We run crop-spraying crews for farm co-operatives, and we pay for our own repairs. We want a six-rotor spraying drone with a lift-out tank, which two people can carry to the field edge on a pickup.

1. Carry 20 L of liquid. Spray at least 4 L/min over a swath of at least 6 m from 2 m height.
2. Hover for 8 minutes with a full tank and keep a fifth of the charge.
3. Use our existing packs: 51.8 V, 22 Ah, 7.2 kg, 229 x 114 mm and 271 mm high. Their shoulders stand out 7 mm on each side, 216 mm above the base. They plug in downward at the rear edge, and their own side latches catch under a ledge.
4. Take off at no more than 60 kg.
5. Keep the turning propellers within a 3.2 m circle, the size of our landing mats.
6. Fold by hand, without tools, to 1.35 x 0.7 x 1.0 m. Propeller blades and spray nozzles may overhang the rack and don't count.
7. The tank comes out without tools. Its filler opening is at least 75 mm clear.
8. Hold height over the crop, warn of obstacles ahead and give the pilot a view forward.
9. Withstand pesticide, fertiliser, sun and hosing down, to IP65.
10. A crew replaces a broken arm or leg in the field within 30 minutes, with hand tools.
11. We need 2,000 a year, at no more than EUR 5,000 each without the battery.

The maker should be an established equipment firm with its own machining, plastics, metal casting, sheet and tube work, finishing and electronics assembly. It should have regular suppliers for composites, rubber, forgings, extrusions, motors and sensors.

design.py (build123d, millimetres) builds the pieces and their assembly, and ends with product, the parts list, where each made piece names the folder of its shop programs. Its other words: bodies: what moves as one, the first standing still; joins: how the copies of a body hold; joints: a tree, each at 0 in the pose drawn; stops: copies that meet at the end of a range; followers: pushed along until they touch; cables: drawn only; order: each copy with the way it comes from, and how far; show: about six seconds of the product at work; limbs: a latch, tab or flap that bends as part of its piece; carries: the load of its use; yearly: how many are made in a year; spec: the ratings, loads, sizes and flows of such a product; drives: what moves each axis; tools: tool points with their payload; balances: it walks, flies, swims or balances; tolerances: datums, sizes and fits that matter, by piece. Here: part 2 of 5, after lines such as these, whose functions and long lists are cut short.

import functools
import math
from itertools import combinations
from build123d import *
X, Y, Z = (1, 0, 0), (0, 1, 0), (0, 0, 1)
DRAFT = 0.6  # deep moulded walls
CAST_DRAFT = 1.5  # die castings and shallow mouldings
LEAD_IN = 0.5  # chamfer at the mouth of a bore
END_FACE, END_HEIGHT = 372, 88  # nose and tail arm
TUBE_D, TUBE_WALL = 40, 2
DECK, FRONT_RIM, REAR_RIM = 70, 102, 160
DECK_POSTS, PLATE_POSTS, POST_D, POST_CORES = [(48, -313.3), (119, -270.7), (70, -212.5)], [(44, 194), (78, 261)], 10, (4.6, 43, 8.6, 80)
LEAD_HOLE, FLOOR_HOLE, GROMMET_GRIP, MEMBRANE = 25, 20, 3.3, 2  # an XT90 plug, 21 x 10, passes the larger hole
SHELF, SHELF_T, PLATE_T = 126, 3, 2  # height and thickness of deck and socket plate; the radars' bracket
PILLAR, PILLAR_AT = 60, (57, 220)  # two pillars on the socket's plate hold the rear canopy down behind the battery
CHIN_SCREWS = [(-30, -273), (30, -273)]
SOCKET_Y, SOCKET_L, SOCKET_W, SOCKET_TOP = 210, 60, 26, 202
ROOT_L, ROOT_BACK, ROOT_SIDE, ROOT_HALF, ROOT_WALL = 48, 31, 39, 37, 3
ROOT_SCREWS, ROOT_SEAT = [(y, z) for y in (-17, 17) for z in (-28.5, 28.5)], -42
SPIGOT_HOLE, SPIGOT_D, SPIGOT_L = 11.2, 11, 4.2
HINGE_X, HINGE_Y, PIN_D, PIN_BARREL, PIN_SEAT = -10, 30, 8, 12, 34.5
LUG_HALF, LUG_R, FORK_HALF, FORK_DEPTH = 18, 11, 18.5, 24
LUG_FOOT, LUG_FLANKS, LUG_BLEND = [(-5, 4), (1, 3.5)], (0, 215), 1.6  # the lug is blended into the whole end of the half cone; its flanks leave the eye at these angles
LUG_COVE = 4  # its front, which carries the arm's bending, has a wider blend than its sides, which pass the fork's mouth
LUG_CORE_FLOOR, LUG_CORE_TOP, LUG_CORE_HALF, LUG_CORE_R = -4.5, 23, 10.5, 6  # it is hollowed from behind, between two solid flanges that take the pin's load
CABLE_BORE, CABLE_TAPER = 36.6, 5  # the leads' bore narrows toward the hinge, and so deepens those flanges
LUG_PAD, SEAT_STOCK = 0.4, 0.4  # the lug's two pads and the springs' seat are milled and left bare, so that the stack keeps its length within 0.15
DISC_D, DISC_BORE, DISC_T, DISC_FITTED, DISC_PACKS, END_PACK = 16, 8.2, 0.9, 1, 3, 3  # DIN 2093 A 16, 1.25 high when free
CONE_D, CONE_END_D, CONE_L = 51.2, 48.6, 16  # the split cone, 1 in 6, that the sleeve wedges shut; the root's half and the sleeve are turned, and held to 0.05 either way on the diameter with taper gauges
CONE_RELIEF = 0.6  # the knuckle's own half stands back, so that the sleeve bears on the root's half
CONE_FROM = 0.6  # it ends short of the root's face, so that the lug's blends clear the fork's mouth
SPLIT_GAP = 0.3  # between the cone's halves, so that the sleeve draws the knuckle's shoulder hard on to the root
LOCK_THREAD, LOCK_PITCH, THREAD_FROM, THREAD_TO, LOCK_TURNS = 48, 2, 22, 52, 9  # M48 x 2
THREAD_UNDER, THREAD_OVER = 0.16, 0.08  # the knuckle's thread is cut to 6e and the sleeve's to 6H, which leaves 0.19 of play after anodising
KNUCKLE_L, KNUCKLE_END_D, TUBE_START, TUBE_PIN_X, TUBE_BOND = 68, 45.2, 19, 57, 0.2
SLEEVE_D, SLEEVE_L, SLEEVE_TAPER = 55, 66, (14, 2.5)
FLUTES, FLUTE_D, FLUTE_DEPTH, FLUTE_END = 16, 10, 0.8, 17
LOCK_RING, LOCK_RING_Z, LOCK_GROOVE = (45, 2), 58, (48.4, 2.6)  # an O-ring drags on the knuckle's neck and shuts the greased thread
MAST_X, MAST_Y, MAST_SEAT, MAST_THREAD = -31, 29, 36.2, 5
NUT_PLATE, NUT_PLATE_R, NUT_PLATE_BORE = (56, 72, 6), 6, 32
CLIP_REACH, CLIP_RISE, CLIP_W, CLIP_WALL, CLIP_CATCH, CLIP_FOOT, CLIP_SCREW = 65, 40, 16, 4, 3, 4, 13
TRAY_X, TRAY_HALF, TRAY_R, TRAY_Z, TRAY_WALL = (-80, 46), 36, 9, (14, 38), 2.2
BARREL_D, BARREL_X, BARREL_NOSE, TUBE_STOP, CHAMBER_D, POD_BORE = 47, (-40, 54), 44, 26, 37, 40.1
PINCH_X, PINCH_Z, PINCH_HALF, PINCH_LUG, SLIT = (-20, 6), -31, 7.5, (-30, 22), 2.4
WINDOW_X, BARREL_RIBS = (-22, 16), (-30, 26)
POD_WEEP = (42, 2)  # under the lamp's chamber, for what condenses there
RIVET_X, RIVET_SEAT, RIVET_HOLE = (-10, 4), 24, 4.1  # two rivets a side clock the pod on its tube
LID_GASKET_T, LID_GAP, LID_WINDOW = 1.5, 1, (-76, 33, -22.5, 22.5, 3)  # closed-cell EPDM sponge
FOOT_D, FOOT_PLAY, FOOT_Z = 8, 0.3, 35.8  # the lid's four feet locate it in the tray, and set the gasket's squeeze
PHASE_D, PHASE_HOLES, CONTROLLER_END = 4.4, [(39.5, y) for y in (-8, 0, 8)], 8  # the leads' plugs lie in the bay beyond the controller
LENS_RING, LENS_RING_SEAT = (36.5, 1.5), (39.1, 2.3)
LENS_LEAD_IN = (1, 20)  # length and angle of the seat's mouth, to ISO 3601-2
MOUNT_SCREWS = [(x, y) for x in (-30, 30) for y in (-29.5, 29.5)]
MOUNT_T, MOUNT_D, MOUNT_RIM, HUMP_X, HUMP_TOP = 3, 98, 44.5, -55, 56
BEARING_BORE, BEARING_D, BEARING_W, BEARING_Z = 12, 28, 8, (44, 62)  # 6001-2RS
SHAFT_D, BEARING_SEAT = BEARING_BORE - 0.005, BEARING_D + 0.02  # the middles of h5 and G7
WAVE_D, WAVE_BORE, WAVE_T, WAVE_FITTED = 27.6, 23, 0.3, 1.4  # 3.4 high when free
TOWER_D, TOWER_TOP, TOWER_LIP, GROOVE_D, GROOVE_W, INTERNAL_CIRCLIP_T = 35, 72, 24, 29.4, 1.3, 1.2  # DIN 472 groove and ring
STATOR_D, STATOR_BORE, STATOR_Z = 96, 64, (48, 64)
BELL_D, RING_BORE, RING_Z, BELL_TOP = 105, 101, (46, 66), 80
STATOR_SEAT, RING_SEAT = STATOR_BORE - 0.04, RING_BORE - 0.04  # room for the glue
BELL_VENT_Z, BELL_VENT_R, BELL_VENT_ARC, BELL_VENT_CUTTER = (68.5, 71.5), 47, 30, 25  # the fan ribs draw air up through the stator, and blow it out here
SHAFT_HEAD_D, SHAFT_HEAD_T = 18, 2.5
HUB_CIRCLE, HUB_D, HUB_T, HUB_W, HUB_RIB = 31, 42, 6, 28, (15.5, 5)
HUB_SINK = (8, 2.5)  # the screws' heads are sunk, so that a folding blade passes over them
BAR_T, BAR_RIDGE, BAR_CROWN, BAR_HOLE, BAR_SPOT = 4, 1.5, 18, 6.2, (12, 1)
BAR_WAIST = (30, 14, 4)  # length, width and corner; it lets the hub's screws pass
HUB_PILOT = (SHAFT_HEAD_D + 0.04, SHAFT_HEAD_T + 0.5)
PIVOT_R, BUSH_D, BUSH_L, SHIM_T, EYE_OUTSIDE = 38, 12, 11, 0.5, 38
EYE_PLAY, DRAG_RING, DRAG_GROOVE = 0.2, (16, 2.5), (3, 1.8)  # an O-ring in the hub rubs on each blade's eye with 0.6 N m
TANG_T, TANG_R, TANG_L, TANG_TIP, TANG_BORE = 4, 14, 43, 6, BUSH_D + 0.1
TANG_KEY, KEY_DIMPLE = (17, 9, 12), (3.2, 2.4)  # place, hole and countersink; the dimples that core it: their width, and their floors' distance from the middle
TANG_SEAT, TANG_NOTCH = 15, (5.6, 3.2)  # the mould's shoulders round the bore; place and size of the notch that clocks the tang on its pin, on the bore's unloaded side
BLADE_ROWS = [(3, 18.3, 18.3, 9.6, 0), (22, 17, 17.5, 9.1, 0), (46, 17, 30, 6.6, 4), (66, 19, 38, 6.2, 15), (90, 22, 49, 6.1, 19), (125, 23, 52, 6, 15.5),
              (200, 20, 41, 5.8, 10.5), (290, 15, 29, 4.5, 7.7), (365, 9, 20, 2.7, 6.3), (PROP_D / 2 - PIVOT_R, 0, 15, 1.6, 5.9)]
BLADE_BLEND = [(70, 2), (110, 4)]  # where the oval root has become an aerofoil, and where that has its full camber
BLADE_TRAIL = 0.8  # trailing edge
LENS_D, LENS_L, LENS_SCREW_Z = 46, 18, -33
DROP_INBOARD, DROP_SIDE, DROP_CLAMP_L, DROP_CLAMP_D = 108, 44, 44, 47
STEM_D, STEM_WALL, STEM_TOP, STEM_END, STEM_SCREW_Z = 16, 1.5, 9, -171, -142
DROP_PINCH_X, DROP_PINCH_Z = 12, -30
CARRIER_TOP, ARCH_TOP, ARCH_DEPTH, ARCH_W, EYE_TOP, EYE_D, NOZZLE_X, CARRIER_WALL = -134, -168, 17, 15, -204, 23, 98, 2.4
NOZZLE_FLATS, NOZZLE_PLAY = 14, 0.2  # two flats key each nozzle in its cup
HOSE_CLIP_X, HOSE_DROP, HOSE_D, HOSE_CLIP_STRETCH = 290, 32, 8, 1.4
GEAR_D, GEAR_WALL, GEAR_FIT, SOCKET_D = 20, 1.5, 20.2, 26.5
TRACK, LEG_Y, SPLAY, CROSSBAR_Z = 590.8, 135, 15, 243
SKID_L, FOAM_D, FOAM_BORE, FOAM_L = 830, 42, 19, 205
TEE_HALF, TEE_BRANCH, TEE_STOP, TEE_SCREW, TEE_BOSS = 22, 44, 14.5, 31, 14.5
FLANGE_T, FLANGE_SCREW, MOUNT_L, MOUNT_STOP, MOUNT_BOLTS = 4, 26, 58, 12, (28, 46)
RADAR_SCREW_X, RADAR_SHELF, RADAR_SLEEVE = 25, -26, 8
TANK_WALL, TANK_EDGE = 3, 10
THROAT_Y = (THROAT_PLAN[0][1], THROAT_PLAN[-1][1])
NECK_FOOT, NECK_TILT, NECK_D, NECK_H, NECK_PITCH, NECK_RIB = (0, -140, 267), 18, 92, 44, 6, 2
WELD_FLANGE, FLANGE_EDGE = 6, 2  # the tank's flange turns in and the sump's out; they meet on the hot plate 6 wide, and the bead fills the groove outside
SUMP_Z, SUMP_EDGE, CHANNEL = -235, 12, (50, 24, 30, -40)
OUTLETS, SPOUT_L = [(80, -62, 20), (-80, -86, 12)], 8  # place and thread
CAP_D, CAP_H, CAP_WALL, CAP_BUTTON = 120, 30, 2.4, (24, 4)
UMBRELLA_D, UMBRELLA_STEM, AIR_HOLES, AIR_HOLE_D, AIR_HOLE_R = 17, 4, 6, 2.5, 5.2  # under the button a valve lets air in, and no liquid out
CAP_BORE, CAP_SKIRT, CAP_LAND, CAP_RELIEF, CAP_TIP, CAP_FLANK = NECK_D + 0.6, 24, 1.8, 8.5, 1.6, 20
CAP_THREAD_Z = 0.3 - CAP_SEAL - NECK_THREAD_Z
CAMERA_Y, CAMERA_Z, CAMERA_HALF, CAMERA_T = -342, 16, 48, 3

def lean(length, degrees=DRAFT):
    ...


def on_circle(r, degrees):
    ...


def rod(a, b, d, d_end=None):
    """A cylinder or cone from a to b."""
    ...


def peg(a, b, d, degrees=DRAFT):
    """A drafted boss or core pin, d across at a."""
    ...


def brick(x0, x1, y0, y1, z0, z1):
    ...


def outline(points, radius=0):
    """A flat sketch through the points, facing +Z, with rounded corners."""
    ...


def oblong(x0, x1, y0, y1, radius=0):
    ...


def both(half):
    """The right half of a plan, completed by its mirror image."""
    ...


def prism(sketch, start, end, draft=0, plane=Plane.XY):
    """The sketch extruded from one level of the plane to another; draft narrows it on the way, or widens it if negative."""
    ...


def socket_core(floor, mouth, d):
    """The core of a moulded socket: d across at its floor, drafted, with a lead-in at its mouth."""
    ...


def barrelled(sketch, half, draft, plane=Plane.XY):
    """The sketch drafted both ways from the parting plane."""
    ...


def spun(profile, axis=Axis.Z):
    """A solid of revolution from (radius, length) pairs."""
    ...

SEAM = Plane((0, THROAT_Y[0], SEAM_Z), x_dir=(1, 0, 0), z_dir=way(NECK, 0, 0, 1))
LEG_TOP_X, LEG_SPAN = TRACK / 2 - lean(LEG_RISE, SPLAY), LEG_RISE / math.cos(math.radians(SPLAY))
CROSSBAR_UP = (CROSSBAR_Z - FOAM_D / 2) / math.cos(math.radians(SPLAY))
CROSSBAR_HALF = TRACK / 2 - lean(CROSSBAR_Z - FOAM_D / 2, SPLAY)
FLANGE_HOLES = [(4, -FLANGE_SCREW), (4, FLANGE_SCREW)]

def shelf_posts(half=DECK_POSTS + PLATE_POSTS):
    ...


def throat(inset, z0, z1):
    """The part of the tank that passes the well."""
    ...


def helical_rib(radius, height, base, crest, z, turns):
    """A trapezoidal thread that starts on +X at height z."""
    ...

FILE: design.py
def sump_skin(inset=0, top=DECK):
    with BuildPart() as skin:
        add(throat(WELD_FLANGE + inset, SUMP_Z + inset, top))
        fillet(skin.faces().sort_by(Axis.Z)[0].edges(), SUMP_EDGE - inset)
        mouth, back, depth, end = CHANNEL
        front, wide = THROAT_Y[0] + WELD_FLANGE, inset * 0.45
        groove = outline(both([(mouth + wide + 9, front - 10 + inset), (back + wide, front + depth + inset)]))
        groove = prism(groove.fillet_2d(10 + inset, groove.vertices().sort_by(Axis.Y)[-2:]), SUMP_Z - 5, 0, DRAFT)
        add(groove.split(Plane((0, front, end + 30 + inset * math.sqrt(2)), z_dir=(0, 1, 1)), Keep.BOTTOM), mode=Mode.SUBTRACT)
    return skin.part


def sump_moulding():
    with BuildPart() as sump:
        add([sump_skin(), throat(0, -10, DECK).split(SEAM.offset(-TANK_WALL), Keep.TOP)])
        add([peg((x, y, SUMP_Z + 1), (x, y, SUMP_Z - SPOUT_L), thread + 6.5, CAST_DRAFT) for x, y, thread in OUTLETS])
        add(sump_skin(TANK_WALL, DECK + 10), mode=Mode.SUBTRACT)
        split(bisect_by=SEAM, keep=Keep.BOTTOM)
        add([peg((x, y, SUMP_Z - SPOUT_L), (x, y, SUMP_Z + TANK_WALL), thread - 2) for x, y, thread in OUTLETS], mode=Mode.SUBTRACT)
    return sump.part


def make_sump():
    with BuildPart() as sump:
        add(sump_moulding())
        add([rod((x, y, SUMP_Z - SPOUT_L), (x, y, SUMP_Z + TANK_WALL), thread) for x, y, thread in OUTLETS], mode=Mode.SUBTRACT)
    return sump.part


def cap_moulding():
    """The origin is the middle of the face that presses the seal."""
    r, bore, w, button, rise = CAP_D / 2, CAP_BORE / 2, CAP_WALL, CAP_BUTTON[0] / 2, CAP_BUTTON[1]
    with BuildPart() as cap:
        add(spun([(0, rise), (button - w - 0.3, rise), (button - w, 0), (bore, 0), (bore + lean(CAP_SKIRT), -CAP_SKIRT), (bore + 3.8, -CAP_SKIRT), (bore + 4.1, 0), (r - 2 * w, 0), (r - w - 0.7, -2), (r - w, w - CAP_H),
                  (r, w - CAP_H), (r - 0.7, -1), (r - 4, w), (button, w), (button - 0.3, w + rise - 1), (button - 1.3, w + rise), (0, w + rise)]))
        with Locations((0, 0, w + rise)):
            Hole(UMBRELLA_STEM / 2, w)
            with PolarLocations(AIR_HOLE_R, AIR_HOLES):
                Hole(AIR_HOLE_D / 2, w)
        # grip ribs, and the tab with its raised strap
        add([Rot(0, 0, 15 + 30 * k) * prism(oblong(r - 1.5, r + 1.2, -3, 3), w - CAP_H, -4, CAST_DRAFT) for k in range(12) if k not in (8, 9)])
        add(prism(outline([(-3, 1 - button), (3, 1 - button), (10, 6 - r), (-10, 6 - r)]), w - 0.5, w + 1.4, 10))
        add(prism(oblong(-13, 13, -r - 7, 2.3 - r), w - CAP_H, -8, CAST_DRAFT))
        add(prism(oblong(-10.5, 10.5, -r - 4.6, -r - 0.3), w - CAP_H, -10.4, CAST_DRAFT), mode=Mode.SUBTRACT)
    return cap.part


def make_filler_cap():
    groove = helical_rib(CAP_BORE / 2, NECK_RIB, CAP_TIP + 2 * lean(NECK_RIB, CAP_FLANK), CAP_TIP, CAP_THREAD_Z, 1)
    with BuildPart() as cap:
        add(cap_moulding())
        add(rod((0, 0, -CAP_LAND), (0, 0, -CAP_RELIEF), CAP_BORE + 2 * NECK_RIB + 0.2), mode=Mode.SUBTRACT)
        for turn in range(-2, 2):
            add(Pos(0, 0, turn * NECK_PITCH) * groove, mode=Mode.SUBTRACT)
    return cap.part


# ---------------------------------------------------------------- fold joint
def cone_r(x):
    return (CONE_D + (CONE_END_D - CONE_D) * x / CONE_L) / 2


def root_section(inset=0):
    back, side, half, cut = inset - ROOT_BACK, ROOT_SIDE - inset, ROOT_HALF - inset, 0.6 * inset
    corners = [(back + 8 - cut, half), (side - 3, half), (side, half - 3)]
    return outline([(back, half - 8 + cut), *corners, *((y, -z) for y, z in corners[::-1]), (back, 8 - half - cut)], 2 if not inset else 1)


def split_face(gap=0):
    """The cone is split on this plane; it leans by the dies' draft."""
    return Plane((0, gap, 0), z_dir=(lean(1, 1), 1, 0))


def fork_slot(half=FORK_HALF, draft=0):
    slot = oblong(-half, 60, -half, half)
    return prism(slot.fillet_2d(half - 0.001, slot.vertices().sort_by(Axis.X)[:2]), 20, -FORK_DEPTH, draft, Plane.YZ)


def root_room():
    """The hollow that the core leaves from behind."""
    room = prism(root_section(ROOT_WALL), -ROOT_L, -4, 1, Plane.YZ)
    keep = [peg((0, y, z), (-ROOT_L - 1, y, z), 16.6, 1) for y, z in ROOT_SCREWS]
    keep += [prism(oblong(-45, -17, s * 24, s * 45), 0, -ROOT_L - 1, 1, Plane.YZ) for s in (1, -1)]
    keep += [prism(oblong(21, 45, s * 17, s * 45), 0, HINGE_X - 9.5, 1, Plane.YZ) for s in (1, -1)]
    keep += [prism(oblong(20, 45, s * 29, s * 45), 0, MAST_X - 6.5, 1, Plane.YZ) for s in (1, -1)]
    return max(room.cut(*keep).solids(), key=lambda s: s.volume)


SPRING_SEAT_D = DISC_D + 0.8


def root_seats(side):
    """Flat seats for the hinge pin's head or its springs, and for an antenna."""
    pin = (PIN_SEAT, 13.8) if side > 0 else (PIN_SEAT + SEAT_STOCK, SPRING_SEAT_D - 0.2)
    return [peg((x, y, side * (ROOT_HALF + 1)), (x, y, side * z), d, 3) for x, y, z, d in ((HINGE_X, HINGE_Y, *pin), (MAST_X, MAST_Y, MAST_SEAT, 13))]


def root_blank(cone_stock=0):
    with BuildPart() as root:
        add(prism(root_section(), -ROOT_L, 0, 1, Plane.YZ))
        add(rod((0, 0, 0), (CONE_L, 0, 0), CONE_D + 2 * cone_stock, CONE_END_D + 2 * cone_stock).split(split_face(), Keep.BOTTOM))
        add(root_room(), mode=Mode.SUBTRACT)
        for y, z in ROOT_SCREWS:
            tip = -ROOT_L - SPIGOT_L
            add([peg((-ROOT_L, y, z), (tip + LEAD_IN, y, z), SPIGOT_D, 1), rod((tip + LEAD_IN, y, z), (tip, y, z), SPIGOT_D - 0.1, SPIGOT_D - 0.1 - 2 * LEAD_IN)])
            add([peg((0, y, z), (ROOT_SEAT, y, z), 10.6, 1), peg((ROOT_SEAT + 1, y, z), (tip, y, z), 5.8, 1)], mode=Mode.SUBTRACT)
        add(root_seats(1) + root_seats(-1), mode=Mode.SUBTRACT)
    return root.part


def make_arm_root():
    with BuildPart() as root:
        add(root_blank())
        add([fork_slot(), rod((HINGE_X, HINGE_Y, -PIN_SEAT), (HINGE_X, HINGE_Y, -ROOT_HALF), SPRING_SEAT_D)], mode=Mode.SUBTRACT)
        with Locations((HINGE_X, HINGE_Y)):
            Cylinder(PIN_D / 2, 2 * ROOT_HALF, mode=Mode.SUBTRACT)
        with Locations((HINGE_X, HINGE_Y, PIN_SEAT)):
            CounterSinkHole(PIN_BARREL / 2, PIN_BARREL / 2 + LEAD_IN, PIN_SEAT, 90)
        with Locations((MAST_X, MAST_Y)):  # for an antenna or a canopy screw; the lower one drains
            Cylinder(MAST_THREAD / 2, 2 * ROOT_HALF + 2, mode=Mode.SUBTRACT)
    return root.part


def knuckle_lug(stock):
    on_eye = [(HINGE_X + LUG_R * math.cos(math.radians(a)), HINGE_Y + LUG_R * math.sin(math.radians(a))) for a in LUG_FLANKS]
    with BuildSketch() as lug:
        with Locations((HINGE_X, HINGE_Y)):
            Circle(LUG_R)
        Polygon(*on_eye, *LUG_FOOT, align=None)
    half = LUG_HALF - LUG_PAD
    solid = barrelled(lug.sketch.face(), half, 1)
    return solid.fuse(*(peg((HINGE_X, HINGE_Y, s * half), (HINGE_X, HINGE_Y, s * (LUG_HALF + stock)), DISC_D + 0.2, 10) for s in (1, -1)))


def lug_core():
    core = prism(oblong(0, LUG_CORE_TOP, -LUG_CORE_HALF, LUG_CORE_HALF, LUG_CORE_R), LUG_CORE_FLOOR, -FORK_DEPTH, -CAST_DRAFT, Plane.YZ)
    return core.fillet(LUG_BLEND, core.faces().sort_by(Axis.X)[-1].edges())


def cable_bore():
    return peg((TUBE_START + 1, 0, 0), (-22, 0, 0), CABLE_BORE, CABLE_TAPER)


def knuckle_on(profile, stock=0):
    """The hinge end of the knuckle, on a socket of this profile; stock lies on the lug's pads."""
    with BuildPart() as knuckle:
        add(spun([(0, CONE_FROM), (cone_r(CONE_FROM) - CONE_RELIEF, CONE_FROM), (CONE_END_D / 2 - CONE_RELIEF, CONE_L), *profile, (0, TUBE_START)], Axis.X))
        add(brick(-1, CONE_L, -30, 5, -30, 30).split(split_face(SPLIT_GAP), Keep.BOTTOM), mode=Mode.SUBTRACT)
        add(knuckle_lug(stock))
        sides, *_, front = knuckle.edges(Select.NEW).group_by(Axis.X)
        fillet(sides, LUG_BLEND)
        fillet(front, LUG_COVE)
        add([cable_bore(), lug_core()], mode=Mode.SUBTRACT)
    return knuckle.part


def make_knuckle():
    r, neck, bore = (LOCK_THREAD - THREAD_UNDER) / 2, KNUCKLE_END_D / 2, (TUBE_D + TUBE_BOND) / 2
    with BuildPart() as knuckle:
        add(knuckle_on([(r, CONE_L + 0.5), (r, CONE_L + 2), (neck, CONE_L + 2), (neck, THREAD_FROM), (r, THREAD_FROM), (r, THREAD_TO - 1.4), (neck, THREAD_TO),
                        (neck, KNUCKLE_L - 0.5), (neck - 0.5, KNUCKLE_L), (bore + 0.5, KNUCKLE_L), (bore, KNUCKLE_L - 0.5), (bore, TUBE_START)]))
        with Locations((HINGE_X, HINGE_Y)):
            Cylinder(PIN_D / 2, 2 * ROOT_HALF, mode=Mode.SUBTRACT)
        with Locations((TUBE_PIN_X, 0)):
            Cylinder(2, LOCK_THREAD, mode=Mode.SUBTRACT)
    return knuckle.part


SLEEVE_MINOR, SLEEVE_THREAD = 46, (18, 51)
SLEEVE_GAP = 6  # when the cone is tight, two turns are left before the lug, to take up 0.3 of scatter and wear on its radius
SLEEVE_MOUTH = 1  # this chamfer passes over the blend at the lug's front
SLEEVE_BORE = [(cone_r(SLEEVE_GAP) + SLEEVE_MOUTH, 0), (cone_r(SLEEVE_GAP + SLEEVE_MOUTH), SLEEVE_MOUTH), (CONE_END_D / 2, CONE_L - SLEEVE_GAP), (CONE_END_D / 2, SLEEVE_THREAD[0] - 0.5)]


FLUTE_AT = [on_circle((SLEEVE_D + FLUTE_D) / 2 - FLUTE_DEPTH, (k + 0.5) * 360 / FLUTES) for k in range(FLUTES)]


def make_lock_sleeve():
    r = SLEEVE_D / 2
    with BuildPart() as sleeve:
        with BuildSketch(Plane.XZ):
            Polygon(*SLEEVE_BORE[::-1], (r - 0.5, 0), (r, 0.5), (r, SLEEVE_L - SLEEVE_TAPER[0]), (r - SLEEVE_TAPER[1], SLEEVE_L), (SLEEVE_MINOR / 2, SLEEVE_L), (SLEEVE_MINOR / 2, SLEEVE_THREAD[1]),
                    (LOCK_THREAD / 2, SLEEVE_THREAD[1]), (LOCK_THREAD / 2, SLEEVE_THREAD[0]), align=None)
        revolve(axis=Axis.Z)
        with Locations((0, 0, LOCK_RING_Z)):
            Cylinder(LOCK_GROOVE[0] / 2, LOCK_GROOVE[1], mode=Mode.SUBTRACT)
        with Locations(*((x, y, SLEEVE_L) for x, y in FLUTE_AT)):
            Hole(FLUTE_D / 2, SLEEVE_L - FLUTE_END)
    return sleeve.part


PIN_END, PIN_PLAY, PIN_SOCKET = PIN_SEAT + DISC_PACKS * DISC_FITTED, 0.04, (5, 4)  # the washer seats on the pin's end, and so sets the springs
PIN_SLEEVE = DISC_PACKS * (END_PACK - 1) * DISC_T  # at nose and tail a sleeve lengthens the pin
HINGE_PIN = (PIN_BARREL - PIN_PLAY, PIN_SEAT - LUG_HALF, PIN_D - PIN_PLAY, LUG_HALF + PIN_END)
PIN_TAP, SHAFT_TAP = (0.3, 5, 0.8, 12, 15), (0.5, 6, 1, 13, 17)  # chamfers; thread, pitch, tapped and drilled depth


def tapped_pin(head_d, head_t, d, length, edge, thread, pitch, tapped, drilled):
    """A pin with a flat head and a tapped end; the origin is under its head."""
    core = (thread - pitch) / 2
    with BuildPart() as pin:
        Cylinder(head_d / 2, head_t, align=(Align.CENTER, Align.CENTER, Align.MIN))
        Cylinder(d / 2, length, align=(Align.CENTER, Align.CENTER, Align.MAX))
        chamfer([pin.edges().sort_by(Axis.Z)[i] for i in (0, -1)], edge)
        add(Pos(0, 0, -length) * spun([(0, 0), (thread / 2, 0), (thread / 2, tapped), (core, tapped), (core, drilled), (0, drilled + lean(core, 31))]), mode=Mode.SUBTRACT)
    return pin.part


def make_hinge_pin():
    """Its long head runs in one cheek of the fork, and bears on the lug."""
    with BuildPart() as pin:
        add(tapped_pin(*HINGE_PIN, *PIN_TAP))
        add(hexagon(PIN_SOCKET[0], HINGE_PIN[1] - PIN_SOCKET[1], HINGE_PIN[1]), mode=Mode.SUBTRACT)
    return pin.part


def make_nut_plate():
    with BuildPart() as plate:
        with BuildSketch():
            RectangleRounded(*NUT_PLATE[:2], NUT_PLATE_R)
            Circle(NUT_PLATE_BORE / 2, mode=Mode.SUBTRACT)
            with Locations(*ROOT_SCREWS):
                Circle(2.5, mode=Mode.SUBTRACT)
        extrude(amount=NUT_PLATE[2])
    return plate.part


CLIP_FORK = Pos(CLIP_REACH, 0, CLIP_RISE)


def clip_seat():
    """The bore widens both ways, because a folded tube lies a little askew."""
    return [CLIP_FORK * peg((0, 0, 0), (0, s * CLIP_W / 2, 0), TUBE_D + 0.04, -5) for s in (1, -1)]


def make_arm_clip():
    r = TUBE_D / 2
    lips = [[(1, r - CLIP_CATCH), (10, r - CLIP_CATCH), (18, r + 4), (18, r + 7), (10, r + 1.9), (1, r + 3.3)], [(1, -r), (5.5, -r), (18, -r - 4), (18, -r - 7), (5.5, -r - 3.3), (1, -r - 3.3)]]
    stem = [(1, -11), (CLIP_REACH - 10, CLIP_RISE - 19.5), (CLIP_REACH - 22, CLIP_RISE + 2), (1, 11)]
    pocket = Face(outline(stem).outer_wire().offset_2d(-2.2, kind=Kind.INTERSECTION)) & oblong(CLIP_FOOT, CLIP_REACH, -20, 60)
    pocket = pocket.cut(Pos(CLIP_REACH, CLIP_RISE) * Circle(r + CLIP_WALL, mode=Mode.PRIVATE)).face()
    with BuildPart() as clip:
        add([CLIP_FORK * peg((0, 0, 0), (0, s * CLIP_W / 2, 0), TUBE_D + 2 * CLIP_WALL, CAST_DRAFT) for s in (1, -1)])
        add(CLIP_FORK * barrelled(oblong(5, 2 * r, -2 * r, 2 * r), CLIP_W / 2 + 1, -CAST_DRAFT, Plane.XZ), mode=Mode.SUBTRACT)
        # flared lips; the long jaw springs, and carries the catch
        add([CLIP_FORK * barrelled(outline(lip), CLIP_W / 2, CAST_DRAFT, Plane.XZ) for lip in lips])
        add(barrelled(outline(stem), CLIP_W / 2 - 1, CAST_DRAFT, Plane.XZ))
        add(clip_seat() + [prism(pocket, s * CLIP_W / 2, s * 1.2, CAST_DRAFT, Plane.XZ) for s in (1, -1)], mode=Mode.SUBTRACT)
        foot = prism(outline([(-19, -10), (0, -12), (19, -10), (19, 10), (0, 12), (-19, 10)]), 0, 6, 0, Plane.YZ)
        add(foot & barrelled(oblong(-5, CLIP_FOOT + lean(CLIP_SCREW - 3.5), -20, 20), 20, DRAFT, Plane.XZ))
        add([rod((0, y, 0), (CLIP_FOOT + 0.3, y, 0), 4.5) for y in (-CLIP_SCREW, CLIP_SCREW)], mode=Mode.SUBTRACT)
    return clip.part


# ---------------------------------------------------------------- pod
TRAY_RIM = TRAY_Z[1] - LID_GAP


def tray_plan(inset=0):
    return oblong(TRAY_X[0] + inset, TRAY_X[1] - inset, inset - TRAY_HALF, TRAY_HALF - inset, TRAY_R - inset)


def pod_room():
    """The tray for the speed controller, and the way down to the tube."""
    room = prism(tray_plan(TRAY_WALL), TRAY_RIM, TRAY_Z[0] + TRAY_WALL, CAST_DRAFT)
    bosses = [prism(oblong(x - 6.4, x + 6.4, y - math.copysign(6.4, y), 1.5 * y, 6.2), 10, TRAY_RIM + 1, CAST_DRAFT) for x, y in MOUNT_SCREWS]
    room = room.cut(rod((-90, 0, 0), (60, 0, 0), BARREL_D), prism(oblong(-90, CONTROLLER_END, -12, 12), 15, 24, 10), *bosses)
    return room.fuse(prism(oblong(TUBE_STOP + 1, 42.5, -13, 13, 3), 30, 10, CAST_DRAFT))


def pod_windows(side):
    """Two windows in the clamp, and the seats of rivets and pinch screws."""
    plane = Plane.XZ.rotated((0, 0, 180 * (side > 0)))
    windows = [prism(oblong(-side * x - 2.8, -side * x + 2.8, -9, 6, 2.4), 26, 15, 2, plane) for x in WINDOW_X]
    windows += [peg((x, side * 26, 0), (x, side * RIVET_SEAT, 0), 9, CAST_DRAFT) for x in RIVET_X]
    return windows + [peg((x, side * 26, PINCH_Z), (x, side * (PINCH_HALF - 0.5), PINCH_Z), 9.4, 2) for x in PINCH_X]


def pod_slit():
    """A cross slot frees the clamp short of the tube's end, so that the lamp's chamber stays shut."""
    half, end = SLIT / 2 + 0.3, PINCH_LUG[1]
    return prism(outline([(x, y) for y, x in both([(half, BARREL_X[0] - 5), (half, end - 2 * half), (13, end - 2 * half), (13, end)])]), -41, -12, DRAFT)


def tube_relief(end=-90):
    """The tube's way in, under the tray, and the bore's lead-in."""
    mouth = (BARREL_X[0], 0, 0)
    return peg(mouth, (end, 0, 0), TUBE_D + 1.6, -1).fuse(rod(mouth, (BARREL_X[0] + 4, 0, 0), TUBE_D + 1.6, TUBE_D - 0.8))


def lamp_chamber():
    mouth, (seat, depth), (lead, angle) = (BARREL_X[1], 0, 0), LENS_RING_SEAT, LENS_LEAD_IN
    lead_in = peg((BARREL_X[1] - lead, 0, 0), mouth, seat, -angle)
    return peg(mouth, (TUBE_STOP - 1, 0, 0), CHAMBER_D, 1).fuse(peg((BARREL_X[1] - lead, 0, 0), (BARREL_X[1] - depth, 0, 0), seat, 1), lead_in)


def pod_blank():
    r = BARREL_D / 2
    with BuildPart() as pod:
        add(prism(tray_plan(), TRAY_RIM, TRAY_Z[0], CAST_DRAFT))
        add(spun([(0, BARREL_X[0]), (r, BARREL_X[0]), (r, BARREL_NOSE), (r - lean(BARREL_X[1] - BARREL_NOSE, CAST_DRAFT), BARREL_X[1]), (0, BARREL_X[1])], Axis.X))
        add(prism(outline([(-r, 0), (r, 0), (r + 0.4, TRAY_Z[0] + 1), (-r - 0.4, TRAY_Z[0] + 1)]), BARREL_X[0], BARREL_NOSE, plane=Plane.YZ))
        # the rivets' pad and the ribs down the barrel, the pinch lug and the lens screw's lug
        ribs = [(sum(RIVET_X) / 2, 12.8)] + [(x, 2) for x in BARREL_RIBS]
        add([prism(oblong(x - half, x + half, -RIVET_SEAT - 0.9, RIVET_SEAT + 0.9), TRAY_Z[0] + 1, -11, CAST_DRAFT) for x, half in ribs])
        add(prism(oblong(PINCH_LUG[0], PINCH_LUG[1] - 1, -PINCH_HALF - 0.5, PINCH_HALF + 0.5, 2), -20, -40, CAST_DRAFT))
        add(prism(oblong(BARREL_X[1] - 8, BARREL_X[1] + 4, -4.2, 4.2, 2), -20, LENS_SCREW_Z - 4.5, CAST_DRAFT))
        split(bisect_by=Plane.YZ.offset(BARREL_X[1]), keep=Keep.BOTTOM)
        add(brick(-60, -30, -25, 25, -30, TRAY_Z[0]).split(Plane((BARREL_X[0], 0, TRAY_Z[0]), z_dir=(1, 0, lean(1, CAST_DRAFT))), Keep.BOTTOM), mode=Mode.SUBTRACT)
        add([pod_room(), pod_slit(), tube_relief(), lamp_chamber()], mode=Mode.SUBTRACT)
        for x, y in MOUNT_SCREWS:
            add([peg((x, y, FOOT_Z), (x, y, TRAY_Z[0]), 5.2, 0.8), peg((x, y, FOOT_Z), (x, y, TRAY_RIM), FOOT_D + FOOT_PLAY, -5)], mode=Mode.SUBTRACT)
        add(pod_windows(1) + pod_windows(-1), mode=Mode.SUBTRACT)
    return pod.part


def make_pod_base():
    with BuildPart() as pod:
        add(pod_blank())
        add(rod((BARREL_X[0] - 1, 0, 0), (TUBE_STOP, 0, 0), POD_BORE), mode=Mode.SUBTRACT)
        for x in PINCH_X:
            add([rod((x, -10, PINCH_Z), (x, 0, PINCH_Z), 4.5), rod((x, 0, PINCH_Z), (x, 10, PINCH_Z), 4)], mode=Mode.SUBTRACT)
        add([rod((x, -RIVET_SEAT, 0), (x, RIVET_SEAT, 0), RIVET_HOLE) for x in RIVET_X], mode=Mode.SUBTRACT)
        add([rod((BARREL_X[1], 0, LENS_SCREW_Z), (BARREL_X[1] - 10, 0, LENS_SCREW_Z), 3), rod((POD_WEEP[0], 0, 0), (POD_WEEP[0], 0, -BARREL_D), POD_WEEP[1])], mode=Mode.SUBTRACT)
    return pod.part

LID_HOLES = [(x, y, FOOT_D) for x, y in MOUNT_SCREWS] + [(x, y, PHASE_D - 0.4) for x, y in PHASE_HOLES]


def make_lid_gasket():
    """It is stuck under the lid, and closes round the feet and the phase leads."""
    with BuildPart() as gasket:
        with BuildSketch():
            add(tray_plan())
            add(oblong(*LID_WINDOW), mode=Mode.SUBTRACT)
            for x, y, d in LID_HOLES:
                with Locations((x, y)):
                    Circle(d / 2, mode=Mode.SUBTRACT)
        extrude(amount=LID_GASKET_T)
    return gasket.part


MOUNT_DRAINS = [(0, -41), (0, 41)]  # both lie outside the tray
CIRCLIP_Z = BEARING_Z[0] - WAVE_FITTED - INTERNAL_CIRCLIP_T


def mount_blank(bore, seat):
    """The lid of the tray with the motor's tower; bore and seat are the profiles of bearing bore and stator seat."""
    low, high = TRAY_Z[1], TRAY_Z[1] + MOUNT_T
    with BuildPart() as mount:
        add(prism(tray_plan(), low, high, CAST_DRAFT))
        add(prism(oblong(TRAY_X[0], HUMP_X, -TRAY_HALF, TRAY_HALF, TRAY_R), low, HUMP_TOP, CAST_DRAFT))
        r, inner, tower = MOUNT_D / 2, STATOR_BORE / 2 - 3, TOWER_D / 2
        add(spun([(0, low), (r, low), (r - 0.2, MOUNT_RIM), (r - 2.4, MOUNT_RIM), (r - 2.6, high), (STATOR_BORE / 2 + 2.2, high), (STATOR_BORE / 2 + 2, STATOR_Z[0]), *seat,
                  (inner + 0.5, STATOR_Z[1]), (inner, high), (tower + 0.3, high), (tower - 0.5, TOWER_TOP), (0, TOWER_TOP)]))
        add([Rot(0, 0, 30 + 60 * k) * prism(oblong(tower - 1.5, inner + 1.5, -1.5, 1.5), high - 1, STATOR_Z[1] - 4, CAST_DRAFT) for k in range(6)])
        add([boss for x, y in MOUNT_SCREWS for boss in (peg((x, y, high - 1), (x, y, MOUNT_RIM), 9, 3), peg((x, y, FOOT_Z), (x, y, low), FOOT_D, -3))])
        add([spun([(0, low), *bore, (0, TOWER_TOP)]), prism(oblong(TRAY_X[0] + 2.4, HUMP_X - 2.4, 2.4 - TRAY_HALF, TRAY_HALF - 2.4, 6.6), low, HUMP_TOP - 2.4, CAST_DRAFT)], mode=Mode.SUBTRACT)
        add([peg((x, y, high), (x, y, low), d, 2) for holes, d in ((MOUNT_DRAINS, 8), (PHASE_HOLES, PHASE_D + 1.6)) for x, y in holes], mode=Mode.SUBTRACT)
    return mount.part


def make_motor_mount():
    r, floor, groove = BEARING_SEAT / 2, BEARING_Z[1] + BEARING_W, (CIRCLIP_Z, CIRCLIP_Z + GROOVE_W)
    bore = [(r + LEAD_IN, TRAY_Z[1]), (r, TRAY_Z[1] + LEAD_IN), (r, groove[0]), (GROOVE_D / 2, groove[0]), (GROOVE_D / 2, groove[1]), (r, groove[1]),
            (r, floor), (TOWER_LIP / 2, floor), (TOWER_LIP / 2 - 0.05, TOWER_TOP)]
    with BuildPart() as mount:
        add(mount_blank(bore, [(STATOR_SEAT / 2, STATOR_Z[0]), (STATOR_SEAT / 2, STATOR_Z[1] - 0.4), (STATOR_SEAT / 2 - 0.4, STATOR_Z[1])]))
        with Locations(*((x, y, MOUNT_RIM) for x, y in MOUNT_SCREWS)):
            Hole(2)
    return mount.part


HUB_SCREWS = [(HUB_CIRCLE / 2 * math.cos(a), HUB_CIRCLE / 2 * math.sin(a)) for a in (math.radians(45 + 90 * k) for k in range(4))]
BELL_BORE, BELL_FOOT, BELL_SPIGOT = SHAFT_D - 0.025, BEARING_Z[1] + BEARING_W, RING_Z[1] - 1.8
BELL_MOUTH = STATOR_D + 1.6  # the spigot's cast inside stands clear of the stator's edge, whatever the height of its stack
BELL_VENTS = [60 * k + 30 - BELL_VENT_ARC / 2 for k in range(6)]  # where each starts, between two fan ribs


def bell_blank(hub, spigot, stock=0):
    """hub and spigot are the profiles that the lathe cuts; stock lies on the propeller's seat."""
    r = BELL_D / 2
    with BuildPart() as bell:
        add(spun([*hub, (8.5, 73), (20, 73), (21.5, 77.6), (47.6, 72.8), *spigot, (r, RING_Z[1]), (r - 0.25, 73), (r - 2, 74.6), (24 - 5 * stock, BELL_TOP + stock)]))
        # fan ribs under the dome
        add([Rot(0, 0, 60 * k) * prism(oblong(19, 49, -1.2, 1.2), 78.5, 70.5, 2).split(Plane((24, 0, BELL_TOP - 1), z_dir=(0.2, 0, 1)), Keep.BOTTOM) for k in range(6)])
    return bell.part


def make_bell():
    hub = [(BELL_BORE / 2 + 0.4, BELL_TOP), (BELL_BORE / 2, BELL_TOP - 0.4), (BELL_BORE / 2, BELL_FOOT), (8.4, BELL_FOOT)]
    with BuildPart() as bell:
        add(bell_blank(hub, [(BELL_MOUTH / 2, BELL_SPIGOT), (RING_SEAT / 2, BELL_SPIGOT), (RING_SEAT / 2, RING_Z[1])]))
        with BuildSketch(Plane.XY.offset(BELL_VENT_Z[0])):
            for start in BELL_VENTS:
                SlotArc(CenterArc((0, 0), BELL_VENT_R + BELL_VENT_CUTTER / 2, start, BELL_VENT_ARC, mode=Mode.PRIVATE), BELL_VENT_CUTTER)
        extrude(amount=BELL_VENT_Z[1] - BELL_VENT_Z[0], mode=Mode.SUBTRACT)
        with Locations(*((x, y, BELL_TOP) for x, y in HUB_SCREWS)):
            Hole(2)
    return bell.part


SHAFT_L = BELL_TOP - BEARING_Z[0] - 0.3  # it ends short, so that its screw clamps the inner rings and their sleeve


def make_rotor_shaft():
    return tapped_pin(SHAFT_HEAD_D, SHAFT_HEAD_T, SHAFT_D, SHAFT_L, *SHAFT_TAP)


def hub_plan():
    with BuildSketch() as plan:
        SlotCenterToCenter(2 * PIVOT_R, HUB_W)
        Circle(HUB_D / 2)
        fillet([v for v in plan.vertices() if 5 < abs(v.X) < HUB_D / 2], 8)
    return plan.sketch


def make_propeller_hub():
    with BuildPart() as hub:
        extrude(hub_plan(), amount=HUB_T)
        with BuildSketch(Plane.XY.offset(HUB_T)):
            SlotOverall(2 * HUB_RIB[0], 2 * HUB_RIB[1])
        extrude(amount=BUSH_L)
        r, depth = HUB_PILOT[0] / 2, HUB_PILOT[1]
        add(spun([(0, 0), (r + LEAD_IN, 0), (r, LEAD_IN), (r, depth), (0, depth)]), mode=Mode.SUBTRACT)
        with BuildSketch(Plane.XY.offset(HUB_T)), Locations((PIVOT_R, 0), (-PIVOT_R, 0)):
            Circle((sum(DRAG_RING) + DRAG_GROOVE[0]) / 2)
            Circle((sum(DRAG_RING) - DRAG_GROOVE[0]) / 2, mode=Mode.SUBTRACT)
        extrude(amount=-DRAG_GROOVE[1], mode=Mode.SUBTRACT)
        with Locations(*((x, y, HUB_T) for x, y in HUB_SCREWS)):
            CounterBoreHole(2.25, HUB_SINK[0] / 2, HUB_SINK[1], HUB_T)
        with Locations((PIVOT_R, 0, HUB_T), (-PIVOT_R, 0, HUB_T)):
            Hole(3, HUB_T)
    return hub.part


def bar_plan(width):
    length, waist, corner = BAR_WAIST
    with BuildSketch() as plan:
        SlotCenterToCenter(2 * PIVOT_R, width)
        with Locations((0, (HUB_W + waist) / 2), (0, -(HUB_W + waist) / 2)):
            RectangleRounded(length, HUB_W, corner, mode=Mode.SUBTRACT)
    return plan.sketch


def make_top_bar():
    with BuildPart() as bar:
        extrude(bar_plan(HUB_W), amount=BAR_T - BAR_RIDGE)
        extrude(bar_plan(BAR_CROWN), amount=BAR_T)
        with Locations((PIVOT_R, 0, BAR_T), (-PIVOT_R, 0, BAR_T)):
            CounterBoreHole(BAR_HOLE / 2, BAR_SPOT[0] / 2, BAR_SPOT[1])
    return bar.part


def blade_stations(count=30):
    """The rows at even steps, on curves that never overshoot them."""
    rates = [[(v - u) / (b[0] - a[0]) for u, v in zip(a, b)] for a, b in zip(BLADE_ROWS, BLADE_ROWS[1:])]
    slopes = [rates[0], *([2 * p * q / (p + q) if p * q > 0 else 0 for p, q in zip(a, b)] for a, b in zip(rates, rates[1:])), rates[-1]]
    for i in range(count):
        x = BLADE_ROWS[0][0] + (BLADE_ROWS[-1][0] - BLADE_ROWS[0][0]) * i / (count - 1)
        k = max(j for j in range(len(rates)) if BLADE_ROWS[j][0] <= x)
        h = BLADE_ROWS[k + 1][0] - BLADE_ROWS[k][0]
        t = (x - BLADE_ROWS[k][0]) / h
        yield [(1 + 2 * t) * (1 - t) ** 2 * a + t * (1 - t) ** 2 * h * p + t * t * (3 - 2 * t) * b + t * t * (t - 1) * h * q for a, b, p, q in zip(BLADE_ROWS[k], BLADE_ROWS[k + 1], slopes[k], slopes[k + 1])]


def aerofoil(x, ahead, behind, thick, attack):
    """Upper and lower side of a section, each from the leading to the trailing edge."""
    chord, turn, sides = ahead + behind, math.radians(attack), []
    round_root, straight = (max(0, 1 - (x / end) ** power) ** 2 for end, power in BLADE_BLEND)
    for side in (1, -1):
        points = []
        for u in (0, 0.02, 0.07, 0.17, 0.32, 0.5, 0.7, 0.87, 1):
            slim = 2.9 * math.sqrt(u) * (1 - u) ** 1.3
            full = 2 * math.sqrt(u * (1 - u))
            y = ahead - u * chord
            z = 0.16 * chord * u * (1 - u) * (1 - straight) + side * (BLADE_TRAIL * u + (thick - BLADE_TRAIL / 2) * (slim + (full - slim) * round_root)) / 2
            points.append(Vector(x, y * math.cos(turn) - z * math.sin(turn), y * math.sin(turn) + z * math.cos(turn)))
        sides.append(points)
    return sides


def foil_edge(points):
    return Edge.make_spline(points, parameters=[0, 0.06, 0.14, 0.26, 0.4, 0.56, 0.74, 0.89, 1])


EYE_T = BUSH_L - SHIM_T - EYE_PLAY
EYE_Z = EYE_PLAY + EYE_T / 2


def blade_eye():
    r = EYE_OUTSIDE / 2
    return spun([(0, -EYE_T / 2), (r - 0.2, -EYE_T / 2), (r, 0), (r - 0.2, EYE_T / 2), (0, EYE_T / 2)])


def tang_plan():
    with BuildSketch() as plan:
        with BuildLine():
            slant = math.degrees(math.acos((TANG_R - TANG_TIP) / (TANG_L - TANG_TIP)))
            eye, tip = CenterArc((0, 0), TANG_R, slant, 360 - 2 * slant), CenterArc((TANG_L - TANG_TIP, 0), TANG_TIP, -slant, 2 * slant)
            Line(eye @ 0, tip @ 1)
            Line(eye @ 1, tip @ 0)
        make_face()
    return plan.sketch


def make_blade_tang():
    key, d, sink = TANG_KEY
    with BuildPart() as tang:
        extrude(tang_plan(), amount=TANG_T / 2, both=True)
        for x, bore in ((0, TANG_BORE), TANG_NOTCH):
            with Locations((x, 0)):
                Cylinder(bore / 2, TANG_T, mode=Mode.SUBTRACT)
        with Locations(Pos(key, 0, TANG_T / 2), Pos(key, 0, -TANG_T / 2) * Rot(180, 0, 0)):
            CounterSinkHole(d / 2, sink / 2, TANG_T, 90)
    return tang.part


def tang_pins():
    """The mould's pins: the lower one passes the tang and carries it on its shoulder, the upper one clamps it; two more core the key."""
    lower, upper = (peg((0, 0, s * TANG_T / 2), (0, 0, s * EYE_T), TANG_SEAT, -CAST_DRAFT) for s in (-1, 1))
    dimples = [peg((TANG_KEY[0], 0, s * KEY_DIMPLE[1]), (TANG_KEY[0], 0, s * EYE_T), KEY_DIMPLE[0], -3) for s in (-1, 1)]
    return [lower.fuse(*(rod((x, 0, -TANG_T / 2), (x, 0, TANG_T / 2), d) for x, d in ((0, TANG_BORE), TANG_NOTCH))), upper, *dimples]


@functools.cache
def make_ccw_blade():
    """It turns anticlockwise seen from above; the origin is the middle of its eye."""
    sections = [Wire([foil_edge(upper), Edge.make_line(upper[-1], lower[-1]), foil_edge(lower)]) for upper, lower in (aerofoil(*row) for row in blade_stations())]
    with BuildPart() as blade:
        add(Solid.make_loft(sections))
        add(blade_eye())
        add([make_blade_tang(), *tang_pins()], mode=Mode.SUBTRACT)
    return blade.part


def make_cw_blade():
    with BuildPart() as blade:
        add(make_ccw_blade())
        mirror(about=Plane.XZ, mode=Mode.REPLACE)
    return blade.part


def make_lens():
    """The origin is on the pod's end face, with +Z outward and the tab toward -Y."""
    r, spigot = LENS_D / 2, CHAMBER_D / 2 - 0.15
    with BuildPart() as lens:
        add(spun([(0, LENS_L - 2), (spigot - 6, LENS_L - 2), (spigot - 2.4, LENS_L - 5), (spigot - 2, -4), (spigot - 0.1, -4), (spigot, 0), (r, 0), (r - 0.1, 2.5), (spigot + 0.4, 2.5),
                  (spigot - 0.1, LENS_L - 4), (spigot - 5, LENS_L), (0, LENS_L)]))
        add([Rot(0, 0, 45 * k + 22.5) * prism(outline([(spigot - 1, -1), (r - 0.3, -1), (r - 0.3, 1), (spigot - 1, 1)]), 2, LENS_L - 5, 2) for k in range(8)])
        tab = oblong(-7, 7, LENS_SCREW_Z - 8, -spigot - 1)
        add(prism(tab.fillet_2d(6, tab.vertices().sort_by(Axis.Y)[:2]), 0, 2.5, 2))
        with Locations((0, LENS_SCREW_Z, 2.5)):
            Hole(1.7)
    return lens.part


# ---------------------------------------------------------------- nozzle drop
def drop_bore():
    half, r = DROP_CLAMP_L / 2, (TUBE_D + 0.1) / 2
    side = [(r + 0.22, half - LEAD_IN), (r + 0.22 + LEAD_IN, half), (0, half)]
    return spun([*((radius, -x) for radius, x in side[::-1]), (r, 0), *side], Axis.X)


def drop_slit():
    return barrelled(oblong(-1.2, 1.2, -45, -15), DROP_CLAMP_L / 2 + 1, -DRAFT, Plane.YZ)


def make_nozzle_clamp():
    """A slit collar with a fork; the web in the fork stops the stem hanging and swung up."""
    half, gap = DROP_CLAMP_L / 2, STEM_D / 2
    outward = Plane.ZX
    with BuildPart() as clamp:
        add(rod((-half, 0, 0), (half, 0, 0), DROP_CLAMP_D))
        cheek = outline([(15, -14), (DROP_SIDE + 10, -12), (DROP_SIDE + 10, 11), (15, 14)])
        cheek = cheek.fillet_2d(9, cheek.vertices().sort_by(Axis.X)[-2:])
        cheeks = prism(cheek, -gap - 4.5, gap + 4.5, plane=Plane.YZ) & prism(oblong(-20, 20, -gap - 4.4, gap + 4.4), 15, 60, DRAFT, outward)
        add(cheeks.cut(prism(oblong(-20, 20, -gap - 0.2, gap + 0.2), 62, 10, DRAFT, outward)))
        add(prism(outline([(15, -12.6), (DROP_SIDE - gap, -11.4), (DROP_SIDE - gap, -gap), (15, -gap + 0.3)]), -gap - 1, gap + 1, plane=Plane.YZ))
        add(barrelled(oblong(DROP_PINCH_Z - 6, -20, -half + 3, half - 3, 3), 5, CAST_DRAFT, outward))
        add([drop_bore(), drop_slit(), rod((-half, DROP_SIDE, 0), (half, DROP_SIDE, 0), 4.2)], mode=Mode.SUBTRACT)
        add([rod((x, -6, DROP_PINCH_Z), (x, 6, DROP_PINCH_Z), 3.4) for x in (-DROP_PINCH_X, DROP_PINCH_X)], mode=Mode.SUBTRACT)
    return clamp.part


def drilled_tube(d, wall, z0, z1, holes):
    """A sawn tube along Z with cross holes (z, direction, diameter)."""
    with BuildPart() as tube:
        with BuildSketch(Plane.XY.offset(z0)):
            Circle(d / 2)
            Circle(d / 2 - wall, mode=Mode.SUBTRACT)
        extrude(amount=z1 - z0)
        add([rod(Vector(0, 0, z) - Vector(along) * d, Vector(0, 0, z) + Vector(along) * d, size) for z, along, size in holes], mode=Mode.SUBTRACT)
    return tube.part


STEM = (STEM_D, STEM_WALL, STEM_END, STEM_TOP, [(0, X, 4.2), (STEM_SCREW_Z, Y, 3.4)])


def make_nozzle_stem():
    return drilled_tube(*STEM)


def under_arch(drop):
    """All that lies below the carrier's arch, lowered by drop."""
    end, z = NOZZLE_X + 20, EYE_TOP - 15
    with BuildSketch() as arch:
        with BuildLine():
            ThreePointArc((-end, z - drop), (0, ARCH_TOP - drop), (end, z - drop))
            Polyline((end, z - drop), (end, -280), (-end, -280), (-end, z - drop))
        make_face()
    return prism(arch.sketch.face(), -40, 40, plane=Plane.XZ)


def carrier_room():
    w, low = CARRIER_WALL, EYE_TOP - 35
    channels = [prism(oblong(s * 12, s * (NOZZLE_X - EYE_D / 2 + 0.5), w - ARCH_W / 2, ARCH_W / 2 - w), low, ARCH_TOP, DRAFT) & under_arch(w + 0.3) for s in (1, -1)]
    keyway = prism(oblong(-2 * NOZZLE_X, 2 * NOZZLE_X, -(NOZZLE_FLATS + NOZZLE_PLAY) / 2, (NOZZLE_FLATS + NOZZLE_PLAY) / 2), EYE_TOP - 3, low, -DRAFT)
    cups = [peg((s * NOZZLE_X, 0, low), (s * NOZZLE_X, 0, EYE_TOP - 3), EYE_D - 2 * w) & keyway for s in (1, -1)]
    return channels + cups + [peg((0, 0, low), (0, 0, STEM_END - w), 18.6)]


def carrier_moulding():
    low = EYE_TOP - 35
    with BuildPart() as carrier:
        add(prism(oblong(-NOZZLE_X, NOZZLE_X, -ARCH_W / 2, ARCH_W / 2), low, ARCH_TOP + 2, DRAFT) & under_arch(0))
        add([peg((s * NOZZLE_X, 0, low), (s * NOZZLE_X, 0, EYE_TOP), EYE_D) for s in (1, -1)] + [peg((0, 0, low), (0, 0, CARRIER_TOP), 24)])
        add([rod((s * NOZZLE_X, 0, EYE_TOP), (s * NOZZLE_X, 0, EYE_TOP + 20), 17, 18) for s in (1, -1)], mode=Mode.SUBTRACT)
        add([under_arch(ARCH_DEPTH), *carrier_room(), socket_core((0, 0, STEM_END), (0, 0, CARRIER_TOP), STEM_D + 0.1)], mode=Mode.SUBTRACT)
        add([rod((s * NOZZLE_X, 0, EYE_TOP - 4), (s * NOZZLE_X, 0, EYE_TOP + 1), 10.4) for s in (1, -1)], mode=Mode.SUBTRACT)
    return carrier.part


def make_nozzle_carrier():
    with BuildPart() as carrier:
        add(carrier_moulding())
        add(rod((0, -15, STEM_SCREW_Z), (0, 15, STEM_SCREW_Z), 3.4), mode=Mode.SUBTRACT)
    return carrier.part


def make_hose_clip():
    """An elastic band, stretched over the tube. It lies about Z, with the eye toward -Y."""
    with BuildPart() as clip:
        with BuildSketch():
            Circle(TUBE_D / 2 + 1.8)
            with Locations((0, -HOSE_DROP)):
                Circle(HOSE_D / 2 + 2.2)
            with Locations((0, -24)):
                Rectangle(3.5, 7)
        extrude(amount=3.5, both=True, taper=1)
        add([peg((0, 0, 0), (0, 0, s * 3.5), TUBE_D - HOSE_CLIP_STRETCH, -1) for s in (1, -1)] + [peg((0, -HOSE_DROP, 0), (0, -HOSE_DROP, s * 3.5), HOSE_D + 0.4, -1) for s in (1, -1)], mode=Mode.SUBTRACT)
    return clip.part


# ---------------------------------------------------------------- landing gear
LEG = (GEAR_D, GEAR_WALL, TEE_STOP, LEG_SPAN - MOUNT_STOP, [(TEE_SCREW, X, 4.2), (CROSSBAR_UP, Y, 4.2), *((LEG_SPAN - z, X, 4.2) for z in MOUNT_BOLTS)])
SKID = (GEAR_D, GEAR_WALL, -SKID_L / 2, SKID_L / 2, [(s * LEG_Y, X, 4.2) for s in (1, -1)])
CROSSBAR = (GEAR_D, GEAR_WALL, TEE_STOP - CROSSBAR_HALF, CROSSBAR_HALF - TEE_STOP, [(s * z, along, d) for z, along, d in ((CROSSBAR_HALF - TEE_SCREW, X, 4.2), (RADAR_SCREW_X, Y, RADAR_SLEEVE + 0.1)) for s in (1, -1)])


def make_leg():
    return drilled_tube(*LEG)


def make_skid():
    return drilled_tube(*SKID)


def make_crossbar():
    return drilled_tube(*CROSSBAR)


def make_skid_sleeve():
    with BuildPart() as sleeve:
        with BuildSketch():
            Circle(FOAM_D / 2)
            Circle(FOAM_BORE / 2, mode=Mode.SUBTRACT)
        extrude(amount=FOAM_L)
    return sleeve.part


def through_bores():
    return [socket_core((0, 0, 0), (0, s * TEE_HALF, 0), GEAR_FIT - 0.1) for s in (1, -1)]


def branch_bore():
    return rod((0, 0, 0), (TEE_STOP, 0, 0), 17.2, 17.6).fuse(socket_core((TEE_STOP, 0, 0), (TEE_BRANCH, 0, 0), GEAR_FIT - 0.1))


def tee(slant, branch_screw):
    """The branch runs along X; the through tube leans from Y by the slant, and is still solid."""
    screws = [(Vector(0, 0, 0), Vector(Z)), (Vector(TEE_SCREW, 0, 0), Vector(branch_screw))]
    with BuildPart() as piece:
        add([Rot(0, 0, -slant) * rod((0, -TEE_HALF, 0), (0, TEE_HALF, 0), SOCKET_D), rod((0, 0, 0), (TEE_BRANCH, 0, 0), SOCKET_D - 0.3)])
        add([peg(at, at + along * s * TEE_BOSS, 11, 3) for at, along in screws for s in (1, -1)])
        add([branch_bore()] + [rod(at - along * TEE_BOSS, at + along * TEE_BOSS, 4.3) for at, along in screws if along.Z], mode=Mode.SUBTRACT)
    return piece.part


def make_skid_tee():
    with BuildPart() as piece:
        add(tee(0, Z))
        add(through_bores(), mode=Mode.SUBTRACT)
    return piece.part


def make_crossbar_tee():
    with BuildPart() as piece:
        add(tee(SPLAY, Y))
        bore = [rod((0, -TEE_HALF, 0), (0, TEE_HALF, 0), GEAR_FIT), rod((0, TEE_HALF - LEAD_IN, 0), (0, TEE_HALF, 0), GEAR_FIT, GEAR_FIT + 2 * LEAD_IN)]
        add([Rot(0, 0, -SPLAY) * cut for cut in bore] + [rod((TEE_SCREW, -TEE_BOSS, 0), (TEE_SCREW, TEE_BOSS, 0), 4.3)], mode=Mode.SUBTRACT)
    return piece.part


MOUNT_AXIS = Rot(0, -SPLAY, 0)


def mount_bore():
    return MOUNT_AXIS * rod((0, 0, 4), (0, 0, -MOUNT_STOP), 17.6, 18).fuse(socket_core((0, 0, -MOUNT_STOP), (0, 0, -MOUNT_L), GEAR_FIT - 0.1))


def leg_mount_moulding():
    """The origin is where the leg's axis meets the body's floor."""
    with BuildPart() as mount:
        add(MOUNT_AXIS * rod((0, 0, 6), (0, 0, -MOUNT_L), SOCKET_D))
        add([MOUNT_AXIS * peg((0, 0, -z), (s * TEE_BOSS, 0, -z), 11, 3) for z in MOUNT_BOLTS for s in (1, -1)])
        add(barrelled(oblong(-15, 19, -FLANGE_T - 0.3, 3), FLANGE_SCREW + 9, DRAFT, Plane.XZ))
        add([MOUNT_AXIS * prism(oblong(-7.5, -4.5, -26, 3), 0, s * 32, DRAFT, Plane.XZ).split(Plane((0, -s * 32, -2), z_dir=(0, -s, -1)), Keep.BOTTOM) for s in (1, -1)])
        split(bisect_by=Plane.XY, keep=Keep.BOTTOM)
        add([mount_bore(), *(MOUNT_AXIS * rod((-TEE_BOSS, 0, -z), (TEE_BOSS, 0, -z), 4.3) for z in MOUNT_BOLTS)], mode=Mode.SUBTRACT)
    return mount.part


def make_leg_mount():
    with BuildPart() as mount:
        add(leg_mount_moulding())
        add([rod((x, y, 0), (x, y, -FLANGE_T - 1), 5.5) for x, y in FLANGE_HOLES], mode=Mode.SUBTRACT)
    return mount.part


# ---------------------------------------------------------------- sheet metal
DECK_WAY = (40, -258, 26)  # the leads come up through two holes beside the hub
DECK_PLAN, PLATE_PLAN, PLATE_R = [(106, -338), (126, -282), (126, -260), (120, -207), (60, -207), (30, -216)], [(66, 190), (86, 250), (86, 272), (50, 314)], 4
SOCKET_SCREWS = [(s * 22, SOCKET_Y) for s in (1, -1)]
# The battery's leads are bolted to the board first, in the open tub; they then enter their grommets' holes sideways, through slits
MAIN_WAY, MAIN_SLIT, TAIL_NOTCH = (30, 296), 14, (16, 292)


def shelf(plan, screws, openings):
    with BuildPart() as plate:
        with BuildSketch():
            add(outline(both(plan), PLATE_R))
            add(openings, mode=Mode.SUBTRACT)
            with Locations(*screws):
                Circle(2.25, mode=Mode.SUBTRACT)
        extrude(amount=SHELF_T)
    return plate.part


def round_hole(x, y, d):
    return Face(Wire.make_circle(d / 2, Plane((x, y))))


def make_avionics_deck():
    return shelf(DECK_PLAN, shelf_posts(DECK_POSTS), [round_hole(x, y, DECK_WAY[2]) for x, y in shelf_posts([DECK_WAY[:2]])])


def make_socket_plate():
    end, (notch, start) = PLATE_PLAN[-1][1] + 1, TAIL_NOTCH
    ways = [opening for x, y in shelf_posts([MAIN_WAY]) for opening in (round_hole(x, y, LEAD_HOLE), oblong(x - MAIN_SLIT / 2, x + MAIN_SLIT / 2, y, end))]
    return shelf(PLATE_PLAN, shelf_posts([*PLATE_POSTS, PILLAR_AT]) + SOCKET_SCREWS, ways + [oblong(-notch / 2, notch / 2, start, end + PLATE_R, PLATE_R)])


BEND_R, CAMERA_BEND_R = 2, 3
CAMERA_EAR, CAMERA_TONGUE = (CAMERA_Y - 9, CAMERA_Y + 9, CAMERA_Z + 8), (38, -265)
CAMERA_BUMPER = (12, -END_FACE - HINGE_X - HINGE_Y + SLEEVE_D / 2)  # it stops the folded nose arm
RADAR_HALF, RADAR_TOP, RADAR_REACH, GROUND_SCREW_Y = 36, 16, 52, 38


def make_camera_bracket():
    """Its tongue lies under the body's floor; two ears hold the camera."""
    out, (y0, y1, top) = CAMERA_HALF + CAMERA_T, CAMERA_EAR
    with BuildPart() as bracket:
        with BuildSketch(Plane.XZ.offset(-y0)):
            for half, low, radius, mode in ((out, -CAMERA_T, CAMERA_BEND_R + CAMERA_T, Mode.ADD), (CAMERA_HALF, 0, CAMERA_BEND_R, Mode.SUBTRACT)):
                shape = oblong(-half, half, low, top)
                add(shape.fillet_2d(radius, shape.vertices().sort_by(Axis.Y)[:2]), mode=mode)
        extrude(amount=y0 - y1)
        add([brick(-half, half, y, end, -CAMERA_T, 0) for y, (half, end) in ((y1, CAMERA_TONGUE), (y0, CAMERA_BUMPER))])
        add([rod((-out, CAMERA_Y, CAMERA_Z), (out, CAMERA_Y, CAMERA_Z), 4.5), *(rod((x, y, 0), (x, y, -CAMERA_T), 4.5) for x, y in CHIN_SCREWS)], mode=Mode.SUBTRACT)
    return bracket.part


def make_radar_bracket():
    """The origin is where it touches the crossbar."""
    with BuildPart() as bracket:
        with BuildSketch(Plane.YZ):
            for front, low, radius, mode in ((-PLATE_T, RADAR_SHELF - PLATE_T, BEND_R + PLATE_T, Mode.ADD), (0, RADAR_SHELF, BEND_R, Mode.SUBTRACT)):
                shape = oblong(front, RADAR_REACH, low, RADAR_TOP)
                add(shape.fillet_2d(radius, [min(shape.vertices(), key=lambda v: v.X + v.Y)]), mode=mode)
        extrude(amount=RADAR_HALF, both=True)
        for x in (-RADAR_SCREW_X, RADAR_SCREW_X):
            add([rod((x, 0, 0), (x, -PLATE_T, 0), 4.5), rod((x, GROUND_SCREW_Y, RADAR_SHELF), (x, GROUND_SCREW_Y, RADAR_SHELF - PLATE_T), 4.5)], mode=Mode.SUBTRACT)
    return bracket.part
